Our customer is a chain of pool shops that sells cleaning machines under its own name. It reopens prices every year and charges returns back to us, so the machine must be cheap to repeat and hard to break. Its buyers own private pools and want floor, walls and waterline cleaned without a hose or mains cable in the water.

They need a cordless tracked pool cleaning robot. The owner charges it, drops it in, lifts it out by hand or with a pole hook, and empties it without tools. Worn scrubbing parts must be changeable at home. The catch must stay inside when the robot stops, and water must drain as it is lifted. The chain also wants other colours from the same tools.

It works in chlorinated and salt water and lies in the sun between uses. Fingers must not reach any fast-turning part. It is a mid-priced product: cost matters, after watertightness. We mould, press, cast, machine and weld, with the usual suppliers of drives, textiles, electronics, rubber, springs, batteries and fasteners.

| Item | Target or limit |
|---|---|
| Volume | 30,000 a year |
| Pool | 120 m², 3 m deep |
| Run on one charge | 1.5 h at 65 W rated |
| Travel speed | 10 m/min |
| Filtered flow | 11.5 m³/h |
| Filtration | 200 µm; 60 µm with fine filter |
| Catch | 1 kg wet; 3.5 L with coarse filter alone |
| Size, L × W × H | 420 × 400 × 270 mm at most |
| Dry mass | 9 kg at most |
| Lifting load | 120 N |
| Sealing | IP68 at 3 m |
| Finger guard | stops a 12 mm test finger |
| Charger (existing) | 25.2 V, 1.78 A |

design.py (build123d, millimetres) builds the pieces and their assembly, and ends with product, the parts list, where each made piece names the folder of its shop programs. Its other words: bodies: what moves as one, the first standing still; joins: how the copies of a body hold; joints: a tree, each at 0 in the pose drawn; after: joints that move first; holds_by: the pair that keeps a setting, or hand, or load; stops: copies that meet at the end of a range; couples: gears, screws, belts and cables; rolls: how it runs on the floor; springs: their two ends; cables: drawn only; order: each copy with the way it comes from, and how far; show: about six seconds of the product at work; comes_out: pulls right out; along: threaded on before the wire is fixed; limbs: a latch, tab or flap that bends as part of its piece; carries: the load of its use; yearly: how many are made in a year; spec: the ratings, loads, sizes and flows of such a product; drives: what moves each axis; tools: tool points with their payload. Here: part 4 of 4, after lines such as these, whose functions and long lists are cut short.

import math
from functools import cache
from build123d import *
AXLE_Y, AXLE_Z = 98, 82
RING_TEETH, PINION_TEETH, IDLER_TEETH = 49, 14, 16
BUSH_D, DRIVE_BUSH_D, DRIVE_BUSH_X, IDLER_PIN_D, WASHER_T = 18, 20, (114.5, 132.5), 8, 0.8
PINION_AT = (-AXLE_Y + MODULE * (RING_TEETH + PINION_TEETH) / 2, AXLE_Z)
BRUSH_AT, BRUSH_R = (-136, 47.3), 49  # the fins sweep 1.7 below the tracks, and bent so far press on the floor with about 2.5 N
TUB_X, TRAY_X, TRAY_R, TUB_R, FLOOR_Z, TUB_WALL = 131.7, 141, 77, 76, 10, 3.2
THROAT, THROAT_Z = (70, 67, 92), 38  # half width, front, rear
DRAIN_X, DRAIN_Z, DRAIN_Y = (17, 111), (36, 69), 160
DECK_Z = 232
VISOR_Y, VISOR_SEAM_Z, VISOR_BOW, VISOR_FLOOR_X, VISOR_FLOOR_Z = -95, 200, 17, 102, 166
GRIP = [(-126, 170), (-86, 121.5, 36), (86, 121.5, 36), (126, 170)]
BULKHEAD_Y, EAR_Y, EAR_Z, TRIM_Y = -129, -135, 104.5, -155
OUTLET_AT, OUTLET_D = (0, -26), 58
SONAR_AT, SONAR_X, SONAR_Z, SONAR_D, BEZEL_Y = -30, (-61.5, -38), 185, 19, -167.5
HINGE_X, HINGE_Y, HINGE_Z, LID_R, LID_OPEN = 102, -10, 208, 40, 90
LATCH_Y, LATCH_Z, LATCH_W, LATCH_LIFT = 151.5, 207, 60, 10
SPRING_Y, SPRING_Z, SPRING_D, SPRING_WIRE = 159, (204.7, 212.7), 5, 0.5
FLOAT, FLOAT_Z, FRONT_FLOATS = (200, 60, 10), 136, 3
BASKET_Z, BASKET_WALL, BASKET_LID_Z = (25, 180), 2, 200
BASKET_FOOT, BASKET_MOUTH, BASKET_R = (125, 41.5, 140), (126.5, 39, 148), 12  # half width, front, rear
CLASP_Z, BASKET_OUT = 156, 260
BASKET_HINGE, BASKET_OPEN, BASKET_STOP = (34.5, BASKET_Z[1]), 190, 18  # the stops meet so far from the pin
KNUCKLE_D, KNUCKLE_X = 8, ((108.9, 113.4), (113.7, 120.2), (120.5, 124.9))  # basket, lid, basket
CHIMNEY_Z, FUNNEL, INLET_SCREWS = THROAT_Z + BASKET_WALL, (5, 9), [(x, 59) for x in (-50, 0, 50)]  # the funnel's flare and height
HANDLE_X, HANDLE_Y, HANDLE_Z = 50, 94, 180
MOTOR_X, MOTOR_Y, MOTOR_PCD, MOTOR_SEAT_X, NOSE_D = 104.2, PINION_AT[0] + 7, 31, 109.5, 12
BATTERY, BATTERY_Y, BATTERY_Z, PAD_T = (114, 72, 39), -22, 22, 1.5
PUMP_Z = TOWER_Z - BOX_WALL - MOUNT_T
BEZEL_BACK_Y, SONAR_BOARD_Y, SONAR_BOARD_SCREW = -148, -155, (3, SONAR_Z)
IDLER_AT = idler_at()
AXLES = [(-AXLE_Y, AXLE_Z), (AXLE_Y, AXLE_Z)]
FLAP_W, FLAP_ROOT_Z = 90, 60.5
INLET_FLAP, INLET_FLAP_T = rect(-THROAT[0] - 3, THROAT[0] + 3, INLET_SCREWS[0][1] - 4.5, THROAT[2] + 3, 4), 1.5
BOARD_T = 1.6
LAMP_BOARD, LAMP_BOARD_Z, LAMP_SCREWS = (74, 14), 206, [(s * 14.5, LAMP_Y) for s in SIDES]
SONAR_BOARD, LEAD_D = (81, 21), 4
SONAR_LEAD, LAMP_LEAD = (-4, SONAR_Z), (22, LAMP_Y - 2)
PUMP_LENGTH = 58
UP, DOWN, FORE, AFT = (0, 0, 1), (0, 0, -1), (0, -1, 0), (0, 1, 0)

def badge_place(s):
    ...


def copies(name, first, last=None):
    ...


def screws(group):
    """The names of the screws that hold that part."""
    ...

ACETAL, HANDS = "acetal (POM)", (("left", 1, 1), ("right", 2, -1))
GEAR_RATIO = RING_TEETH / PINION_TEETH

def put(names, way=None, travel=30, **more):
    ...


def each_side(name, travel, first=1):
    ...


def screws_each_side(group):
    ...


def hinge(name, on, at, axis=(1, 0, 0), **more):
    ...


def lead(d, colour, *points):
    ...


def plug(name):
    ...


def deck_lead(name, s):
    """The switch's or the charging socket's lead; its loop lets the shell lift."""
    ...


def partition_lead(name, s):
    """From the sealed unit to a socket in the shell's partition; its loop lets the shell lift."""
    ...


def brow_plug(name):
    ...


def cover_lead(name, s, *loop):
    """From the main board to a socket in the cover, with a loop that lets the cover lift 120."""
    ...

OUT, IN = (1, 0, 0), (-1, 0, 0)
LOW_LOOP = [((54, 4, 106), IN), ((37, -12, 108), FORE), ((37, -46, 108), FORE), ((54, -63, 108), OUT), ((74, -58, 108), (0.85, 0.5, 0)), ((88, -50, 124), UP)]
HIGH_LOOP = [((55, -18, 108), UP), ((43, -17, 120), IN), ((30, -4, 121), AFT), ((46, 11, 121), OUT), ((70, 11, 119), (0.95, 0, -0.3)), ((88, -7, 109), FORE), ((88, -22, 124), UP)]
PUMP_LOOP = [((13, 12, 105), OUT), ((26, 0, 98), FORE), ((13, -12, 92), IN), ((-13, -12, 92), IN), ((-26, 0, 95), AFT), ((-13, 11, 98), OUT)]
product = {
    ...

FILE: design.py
    "bodies": {
        "chassis": ["Tub-1"],
        **{f"{hand} track": [f"Drive wheel-{k}", f"Wheel cover-{k}"] for hand, k, _ in HANDS},
        **{f"{hand} rear wheel": [f"Idler wheel-{k}", f"Wheel cover-{k + 2}"] for hand, k, _ in HANDS},
        **{f"{hand} pinion": [f"Gearmotor shaft-{k}", f"Pinion-{k}", f"Shoulder screw-{k}"] for hand, k, _ in HANDS},
        **{f"{hand} idler gear": [f"Idler gear-{k}"] for hand, k, _ in HANDS},
        **{f"{hand} brush": [f"Brush core-{k}", f"Narrow brush ring-{k}", *copies("Brush ring", 4 * k - 3, 4 * k), f"Drive disc-{k}", f"Inner disc-{k}", f"Pinion-{k + 2}", screws("brush")[k - 1]] for hand, k, _ in HANDS},
        "impeller": ["Pump motor shaft-1", "Impeller-1", "Impeller screw-1"],
        "lid": ["Lid-1", "Buffer-1", "Buffer-2", "Hinge arm-1", "Hinge arm-2", "Hinge pin-1", "Hinge pin-2", "Latch bracket-1", "Latch pin-1", "Latch spring-1", *screws("arm"), *screws("latch")],
        "latch": ["Latch-1"],
        "basket": ["Basket-1", "Basket mesh-1", "Fine cartridge-1", "Inlet flap-1", "Inlet clamp-1", *screws("inlet")],
        "basket lid": ["Basket lid-1", "Lid mesh-1", "Lid mesh-2", "Basket handle-1", "Basket pin-1", "Basket pin-2", *screws("handle")],
    },
    "joins": [
        *[[f"Wheel cover-{k}", f"Drive wheel-{k}", "snap"] for k in (1, 2)],
        *[[f"Wheel cover-{k + 2}", f"Idler wheel-{k}", "snap"] for k in (1, 2)],
        *[[f"{name}-{k}", "Tub-1", "snap"] for name in ("Side plate", "Drain flap") for k in (1, 2)],
        *[[f"{name}-{k}", f"Brush core-{k}", "snap"] for name in ("Drive disc", "Inner disc", "Narrow brush ring") for k in (1, 2)],
        *[[name, f"Brush core-{k}", "snap"] for k in (1, 2) for name in copies("Brush ring", 4 * k - 3, 4 * k)],
        *[[f"Buffer-{k}", "Lid-1", "glue"] for k in (1, 2)],
        *[[f"{name}-{k}", f"{hand.title()} badge-1", "glue"] for name in ("Long bar", "Short bar") for hand, k, _ in HANDS],
        *[[f"{hand.title()} badge-1", "Shell-1", "glue"] for hand, _, _ in HANDS],
        *[[f"Lip seal-{k}", "Housing-1", "press"] for k in (1, 2)],
        *[[f"Lip seal-{k}", "Housing cover-1", "press"] for k in (3, 4)],
        *[[f"Hinge pin-{k}", f"Hinge arm-{k}", "press"] for k in (1, 2)],
        *[[f"Basket pin-{k}", "Basket lid-1", "press"] for k in (1, 2)],
        *[[f"Lid mesh-{k}", "Basket lid-1", "weld"] for k in (1, 2)],  # a hot tool melts the lid into the weave
        ["Basket mesh-1", "Basket-1", "weld"],  # likewise, along every bar of the frame
        *[[f"Sonar transducer-{k}", "Sonar board-1", "solder"] for k in (1, 2)],
        *[[f"Sonar transducer-{k}", "Sensor bezel-1", "glue"] for k in (1, 2)],
        ["Brush pin-1", "Brush support-1", "press"],
        ["Fine cartridge-1", "Basket-1", "rests"],
        ["Sensor bezel-1", "Visor-1", "snap"],
        ["Lamp lens-1", "Visor-1", "glue"],
        *[["Sonar potting-1", name, "glue"] for name in ("Sonar board-1", "Sensor bezel-1")],
        *[["Lamp potting-1", name, "glue"] for name in ("Lamp board-1", "Lamp lens-1")],
        ["Desiccant-1", "Housing-1", "glue"],
        ["Battery pad-1", "Housing-1", "glue"],
        ["Float-1", "Tub-1", "glue"],
        ["Float-2", "Float-1", "glue"],
        ["Float-3", "Float-2", "glue"],
        *[[f"Side float-{k}", "Shell-1", "glue"] for k in (1, 2, 5, 6)],
        *[[f"Side float-{k + 2}", f"Side float-{k}", "glue"] for k in (1, 2)],
        ["Button cap-1", "Power switch-1", "press"],  # stretched over the bezel
    ],
    "joints": [
        *[
            hinge(f"{hand} {name}", "chassis", (s * x, *at))
            for hand, _, s in HANDS
            for name, x, at in (("track", 150, AXLES[0]), ("rear wheel", 150, AXLES[1]), ("pinion", sum(DRIVE_BUSH_X) / 2, PINION_AT), ("idler gear", 137, IDLER_AT), ("brush", 65, BRUSH_AT))
        ],
        hinge("impeller", "chassis", (*OUTLET_AT, PUMP_Z), UP),
        hinge("lid", "chassis", (0, HINGE_Y, HINGE_Z), range=[0, LID_OPEN], after={"latch": LATCH_LIFT}, holds_by=["Latch-1", "Shell-1"]),
        hinge("latch", "lid", (0, LATCH_Y, LATCH_Z), range=[0, LATCH_LIFT]),
        {"name": "basket", "type": "slide", "on": "chassis", "moves": "basket", "at": [0, HANDLE_Y, BASKET_Z[0]], "axis": list(UP), "range": [0, BASKET_OUT], "comes_out": True, "holds_by": "hand", "after": {"lid": LID_OPEN}},
        hinge("basket lid", "basket", (sum(KNUCKLE_X[1]) / 2, *BASKET_HINGE), range=[0, BASKET_OPEN], after={"lid": LID_OPEN, "basket": BASKET_OUT, "clasp": 5}, holds_by="hand"),
    ],
    "stops": [
        {"joint": "lid", "at": LID_OPEN, "between": ["Hinge arm-1", "Hinge clevis-1"]},
        {"joint": "latch", "at": 0, "between": ["Latch-1", "Latch bracket-1"]},
        {"joint": "latch", "at": LATCH_LIFT, "between": ["Latch-1", "Lid-1"]},
        {"joint": "basket lid", "at": BASKET_OPEN, "between": ["Basket lid-1", "Basket-1"]},
        {"joint": "basket", "at": 0, "between": ["Basket-1", "Tub-1"]},
    ],
    "springs": [{"copy": "Latch spring-1", "from": ["latch", [0, SPRING_Y, SPRING_Z[0]]], "to": ["lid", [0, SPRING_Y, SPRING_Z[1]]]}],

    "limbs": [
        *[
            {"name": f"{hand} drain flap", "of": f"Drain flap-{k}", "box": [[-FLAP_W / 2 - 1, -1, DRAIN_Z[0]], [FLAP_W / 2 + 1, 9, FLAP_ROOT_Z]], "at": [s * sum(DRAIN_X) / 2, DRAIN_Y + 0.5, FLAP_ROOT_Z], "axis": [1, 0, 0], "range": [0, 60]}
            for hand, k, s in HANDS
        ],
        {"name": "inlet flap", "of": "Inlet flap-1", "box": [[-THROAT[0] - 4, THROAT[1], -1], [THROAT[0] + 4, THROAT[2] + 4, 3]], "at": [0, THROAT[1], CHIMNEY_Z + INLET_FLAP_T / 2], "axis": [1, 0, 0], "range": [0, 60]},
        {"name": "clasp", "of": "Basket lid-1", "box": [[-16, BASKET_MOUTH[2], CLASP_Z - 10], [16, BASKET_MOUTH[2] + 4, BASKET_Z[1]]], "at": [0, BASKET_MOUTH[2] + 1.2, BASKET_Z[1]], "axis": [1, 0, 0], "range": [0, 5]},
    ],
    "couples": [
        couple
        for hand, k, _ in HANDS
        for couple in (
            {"follows": f"{hand} pinion", "drive": f"{hand} track", "ratio": -GEAR_RATIO, "between": [f"Pinion-{k}", f"Drive wheel-{k}"]},
            {"follows": f"{hand} idler gear", "drive": f"{hand} track", "ratio": -RING_TEETH / IDLER_TEETH, "between": [f"Idler gear-{k}", f"Drive wheel-{k}"]},
            {"follows": f"{hand} brush", "drive": f"{hand} idler gear", "ratio": -IDLER_TEETH / PINION_TEETH, "between": [f"Pinion-{k + 2}", f"Idler gear-{k}"]},
            {"follows": f"{hand} rear wheel", "drive": f"{hand} track", "between": [f"Idler wheel-{k}", f"Drive wheel-{k}"], "belt": f"Track-{k}"},
        )
    ],
    # Wheels: 0.7 N m x 3.5 x 0.9; 74 rpm / 3.5 = 21 rpm on a 150 mm belt line is 10 m/min. The drivers limit the peak to what the pinions bear.
    "drives": [
        *[{"joint": f"{hand} track", "by": [f"Gearmotor-{k}", f"Gearmotor shaft-{k}"], "rated": 2.2, "peak": 3.5, "speed": 127} for hand, k, _ in HANDS],
        {"joint": "impeller", "by": ["Pump motor-1", "Pump motor shaft-1"], "rated": 0.13, "peak": 0.19, "speed": 15600},
    ],
    "rolls": {"along": list(FORE), "wheels": [[f"{hand} track", f"Drive wheel-{k}"] for hand, k, _ in HANDS]},  # the wheels roll on the tracks, and these on the floor
    "tools": [{"on": "Basket-1", "at": [0, HANDLE_Y, 70], "payload_kg": 1}],  # a basket of wet leaves and sand
    # Rails, all from the main board:
    #   VBAT 20 to 25.2 V, 3.5 A (5 A peak) from the pack, through the board's 6.3 A fuse and its main switch: battery lead with the thermistor's wire
    #     left and right gearmotor, 0.6 A (1 A limit): one DRV8871 each; their six-core leads also carry the Hall encoder's 3.3 V and pulses
    #     pump motor, 2.2 A (3 A limit): sensorless three-phase driver; three-core lead
    #   +5V, 0.5 A from a step-down converter: sonar board (four cores) and lamp board (three cores)
    #   +3V3, 0.4 A from a regulator: controller with radio, inertial sensor, encoders
    #   Charging 25.2 V, 1.78 A: socket, two cores, a diode that keeps the pack off the pins, and a switch that is on only from 0 to 45 C
    #   Power button: two cores; it turns the main switch on, and the controller holds that until the next press or until the pack is down to 20 V.
    #     Off, every rail is dead and the pack gives microamps. There are no brakes and no emergency stop.
    # Every lead that joins two assemblies has a loop, so that it is plugged in the open: the cover's with the cover raised, the four on the
    # sealed unit with the shell raised, and the sonar's and the lamps' at the front of the partition with the visor held before it.
    "cables": [
        lead(4, "red", ((BATTERY[0] / 2, -20, 41), OUT), ((79, -20, 41), OUT), ((95, -16, 58), UP), ((95, -9, 82), UP), ((82.5, -7.5, 94.5), IN), ((*plug("battery")[:2], 82), DOWN), (plug("battery"), DOWN)),
        *[lead(3, "black", ((s * (MOTOR_X - 68), MOTOR_Y + 18, AXLE_Z), AFT), (plug(f"{hand} motor"), DOWN)) for hand, _, s in HANDS],
        lead(3.5, "black", ((0, OUTLET_AT[1] + 25, PUMP_Z - PUMP_LENGTH + 7), AFT), *PUMP_LOOP, ((*plug("pump")[:2], 85), DOWN), (plug("pump"), DOWN)),
        *[cover_lead(name, s, ((abs(plug(name)[0]), plug(name)[1], 91), UP), *LOW_LOOP) for name, s in (("charger", 1), ("button", -1))],
        *[cover_lead(name, s, *HIGH_LOOP) for name, s in (("lamps", 1), ("sonar", -1))],
        deck_lead("charger", 1),
        deck_lead("button", -1),
        partition_lead("lamps", 1),
        partition_lead("sonar", -1),
        lead(LEAD_D, "black", brow_plug("sonar"), ((-52, -142.5, 185), OUT), ((-38, -128, 183), AFT), ((-38, -116, 182), AFT), ((-21, -99, 182), OUT), ((SONAR_LEAD[0], -116, SONAR_Z), FORE), ((SONAR_LEAD[0], SONAR_BOARD_Y + BOARD_T, SONAR_Z), FORE)),
        lead(LEAD_D, "black", brow_plug("lamps"), ((80, -142.5, 185), OUT), ((94, -127, 181), AFT), ((80, -110, 176), IN), ((54, -112, 176), IN), ((*LAMP_LEAD, 198), UP), ((*LAMP_LEAD, LAMP_BOARD_Z), UP)),
    ],
    "order": [
        {"group": "sealed unit", "steps": [
            put("Housing-1"),
            *each_side("Lip seal", 25),
            put("Battery pad-1", UP, 110),
            put("Battery-1", UP, 110),
            put("Desiccant-1", UP, 110),
            put("Board tray-1", UP, 100),
            put(screws("tray"), UP, 110),
            *[put([f"Gearmotor-{k}", f"Gearmotor shaft-{k}"], path=[[-s * 25, 0, 0], [0, 0, 70]]) for _, k, s in HANDS],
            *[put(copies("Motor screw", 4 * k - 3, 4 * k), (s, 0, 0)) for _, k, s in HANDS],
            put("Main board-1", UP, 60),
            put(screws("board"), UP, 70),
            put("Gasket-1", UP),
            {"group": "housing top", "steps": [
                put("Housing cover-1"),
                put("Lip seal-3", UP),
                put("Lip seal-4", UP),
                put([*copies("Lead socket", 1, 4), "Relief valve-1"], UP),
                put([*copies("Panel nut", 1, 4), "Panel nut-7"], DOWN),
                {"group": "pump drive", "steps": [put(["Pump motor-1", "Pump motor shaft-1"]), put("Pump mount-1", UP, 60), put(copies("Pump screw", 1, 4), UP)]},
                put("@pump drive", DOWN, 90),
                put(screws("pump"), DOWN, 80),
            ]},
            put("@housing top", UP, 120),
            put(screws("housing"), UP),
            put("Impeller-1", UP),
            put("Impeller screw-1", UP),
            put("Duct-1", UP, 90),
            put(screws("duct"), UP, 100),
        ]},
        {"group": "brush", "steps": [
            put("Brush support-1"),
            put("Brush pin-1", (1, 0, 0), 45),
            *[
                step
                for hand, k, s in HANDS
                for step in (
                    {"group": f"{hand} roller", "steps": [
                        put(f"Brush core-{k}"),
                        put(f"Inner disc-{k}", (-s, 0, 0)),
                        put(f"Drive disc-{k}", (s, 0, 0)),
                        *[put(name, in_place="wound") for name in [f"Narrow brush ring-{k}", *copies("Brush ring", 4 * k - 3, 4 * k)]],
                    ]},
                    put(f"@{hand} roller", (s, 0, 0)),
                )
            ],
        ]},
        {"group": "filter", "steps": [
            put("Basket-1"),
            put("Basket mesh-1", UP, 160),
            put("Inlet flap-1", UP, 150),
            put("Inlet clamp-1", UP, 150),
            put(screws("inlet"), UP, 160),
            put("Fine cartridge-1", UP, 160),
            {"group": "filter top", "steps": [put("Basket lid-1"), put(["Lid mesh-1", "Lid mesh-2"], DOWN), put("Basket handle-1", UP), put(screws("handle"), DOWN)]},
            put("@filter top", UP, 40),
            *each_side("Basket pin", 20),
        ]},
        {"group": "top", "steps": [
            put("Shell-1"),
            put("Outlet grille-1", UP),
            put("Grille clamp-1", DOWN, 150),
            put(screws("grille"), DOWN, 150),
            put("Power switch-1", UP, 40),
            put("Switch nut-1", DOWN, 140),
            put("Button cap-1", UP),
            put("Charging socket-1", DOWN, 160),
            put("Socket nut-1", UP),
            put("Socket cap-1", UP),
            put(copies("Lead socket", 5, 6), FORE, 90),
            put(copies("Panel nut", 5, 6), AFT),
            *[
                step
                for hand, k, s in HANDS
                for way in [tuple(badge_place(s).z_axis.direction)]
                for step in (put(f"{hand.title()} badge-1", way, 15), put([f"Long bar-{k}", f"Short bar-{k}"], way, 10))
            ],
            {"group": "hatch", "steps": [
                put("Lid-1"),
                put(copies("Buffer", 1, 2), DOWN),
                put("Latch spring-1", DOWN),
                {"group": "catch", "steps": [put("Latch bracket-1"), put("Latch-1", DOWN), put("Latch pin-1", (1, 0, 0), 75)]},
                put("@catch", DOWN),
                put(screws("latch"), DOWN),
            ]},
            put("@hatch", path=[[0, 2, 0.3], [0, 0, 50]]),
            *[
                step
                for hand, k, s in HANDS
                for step in (
                    {"group": f"{hand} hinge", "steps": [put(f"Hinge clevis-{k}"), put(f"Hinge arm-{k}", DOWN, 20), put(f"Hinge pin-{k}", (s, 0, 0))]},
                    put(f"@{hand} hinge", DOWN, 140),
                )
            ],
            put(screws("clevis") + screws("arm"), DOWN, 150),
            put("Trim-1", path=[[0, 36, 0], [0, 0, -100]]),
            put(copies("Side float", 5, 6), path=[[0, -12, 0], [0, 0, -90]]),
            *[put(name, DOWN, 130) for name in copies("Side float", 1, 4)],
        ]},
        {"group": "brow", "steps": [
            put("Visor-1"),
            {"group": "lamps", "steps": [put("Lamp lens-1"), put("Lamp board-1", DOWN), put(copies("Board screw", 1, 2), DOWN), put("Lamp potting-1", in_place="poured")]},
            put("@lamps", path=[[0, 0, -10], [0, 60, 0]]),
            {"group": "sonar", "steps": [put("Sensor bezel-1"), put(copies("Sonar transducer", 1, 2), AFT), put("Sonar board-1", AFT), put("Board screw-3", AFT), put("Sonar potting-1", in_place="poured")]},
            put("@sonar", FORE),
        ]},
        put("Tub-1"),
        put(copies("Drain flap", 1, 2), AFT),
        put("Skirt-1", DOWN),
        put("Skirt clamp-1", DOWN),
        put(screws("skirt"), DOWN),
        *[put(name, UP, 70) for name in copies("Float", 1, FRONT_FLOATS)],
        put("Bulkhead-1", FORE, 90),
        put(screws("bulkhead"), FORE, 60),
        put("@brush", DOWN, 110),
        put(screws("support"), DOWN),
        put("@sealed unit", UP, 160),
        *each_side("Drive bush", 50),  # they line the sealed unit up with the cheeks before its feet are screwed
        put(screws("feet"), DOWN),
        put(copies("Lead plug", 1, 4), UP),  # on the shell's leads, with the shell held above
        put("@filter", UP, 150),
        put("@top", UP, 160),
        *screws_each_side("shell"),
        put(copies("Fascia screw", 1, 2), FORE, 50),
        put(copies("Lead plug", 5, 6), FORE, 70),  # on the brow's leads, with the brow held before them
        put("@brow", FORE, 90),
        put(screws("visor"), FORE, 60),
        *each_side("Bush", 50), *each_side("Pinion", 60), *each_side("Pinion", 60, 3),
        *each_side("Shoulder screw", 60), *screws_each_side("brush"),
        *each_side("Idler gear", 50), *each_side("Washer", 40), *screws_each_side("idler"),
        *each_side("Drive wheel", 50), *each_side("Idler wheel", 50),
        *each_side("Wheel retainer", 50), *each_side("Wheel retainer", 50, 3), *each_side("Wheel screw", 30), *each_side("Wheel screw", 30, 3),
        *each_side("Track", 50), *each_side("Side plate", 60), *each_side("Wheel cover", 30), *each_side("Wheel cover", 30, 3),
    ],
    "show": [
        {"move": {"roll": 330, "impeller": 1800, "inlet flap": 45}, "seconds": 2, "steady": True},
        {"move": {"roll": 160, "impeller": 2700}, "seconds": 1, "steady": True},
        {"move": {"inlet flap": 0, "left drain flap": 50, "right drain flap": 50, "latch": LATCH_LIFT}, "seconds": 0.6},
        {"move": {"lid": LID_OPEN}, "seconds": 1.2},
        {"move": {"basket": 120}, "seconds": 1.2},
    ],
    "carries": [{"on": ["Basket-1"], "newtons": 10}],
    "spec": {
        "size": [360, 360, 240], "grams": 8000, "volts": 25.2, "watts": 65, "ip": 68, "run_hours": 1.5,
        "flows": [{"of": "water", "bar": 0.05, "in": [0, sum(THROAT[1:]) / 2, FLOOR_Z + 3], "out": [20, OUTLET_AT[1] + 6, DECK_Z - 4], "open": {"inlet flap": 45}}],
        "loads": [  # carried or hooked by the bar under the recess, or raised by the visor, with water still in it
            {"on": "Visor-1", "newtons": 120, "way": list(UP), "at": [0, -145, VISOR_FLOOR_Z]},
            {"on": "Shell-1", "newtons": 120, "way": list(FORE), "at": [0, TRIM_Y - 3, GRIP[1][1] - 1]},
            *[{"joint": f"{hand} track", "newton_metres": 2.2} for hand, _, _ in HANDS],
        ],
    },
}
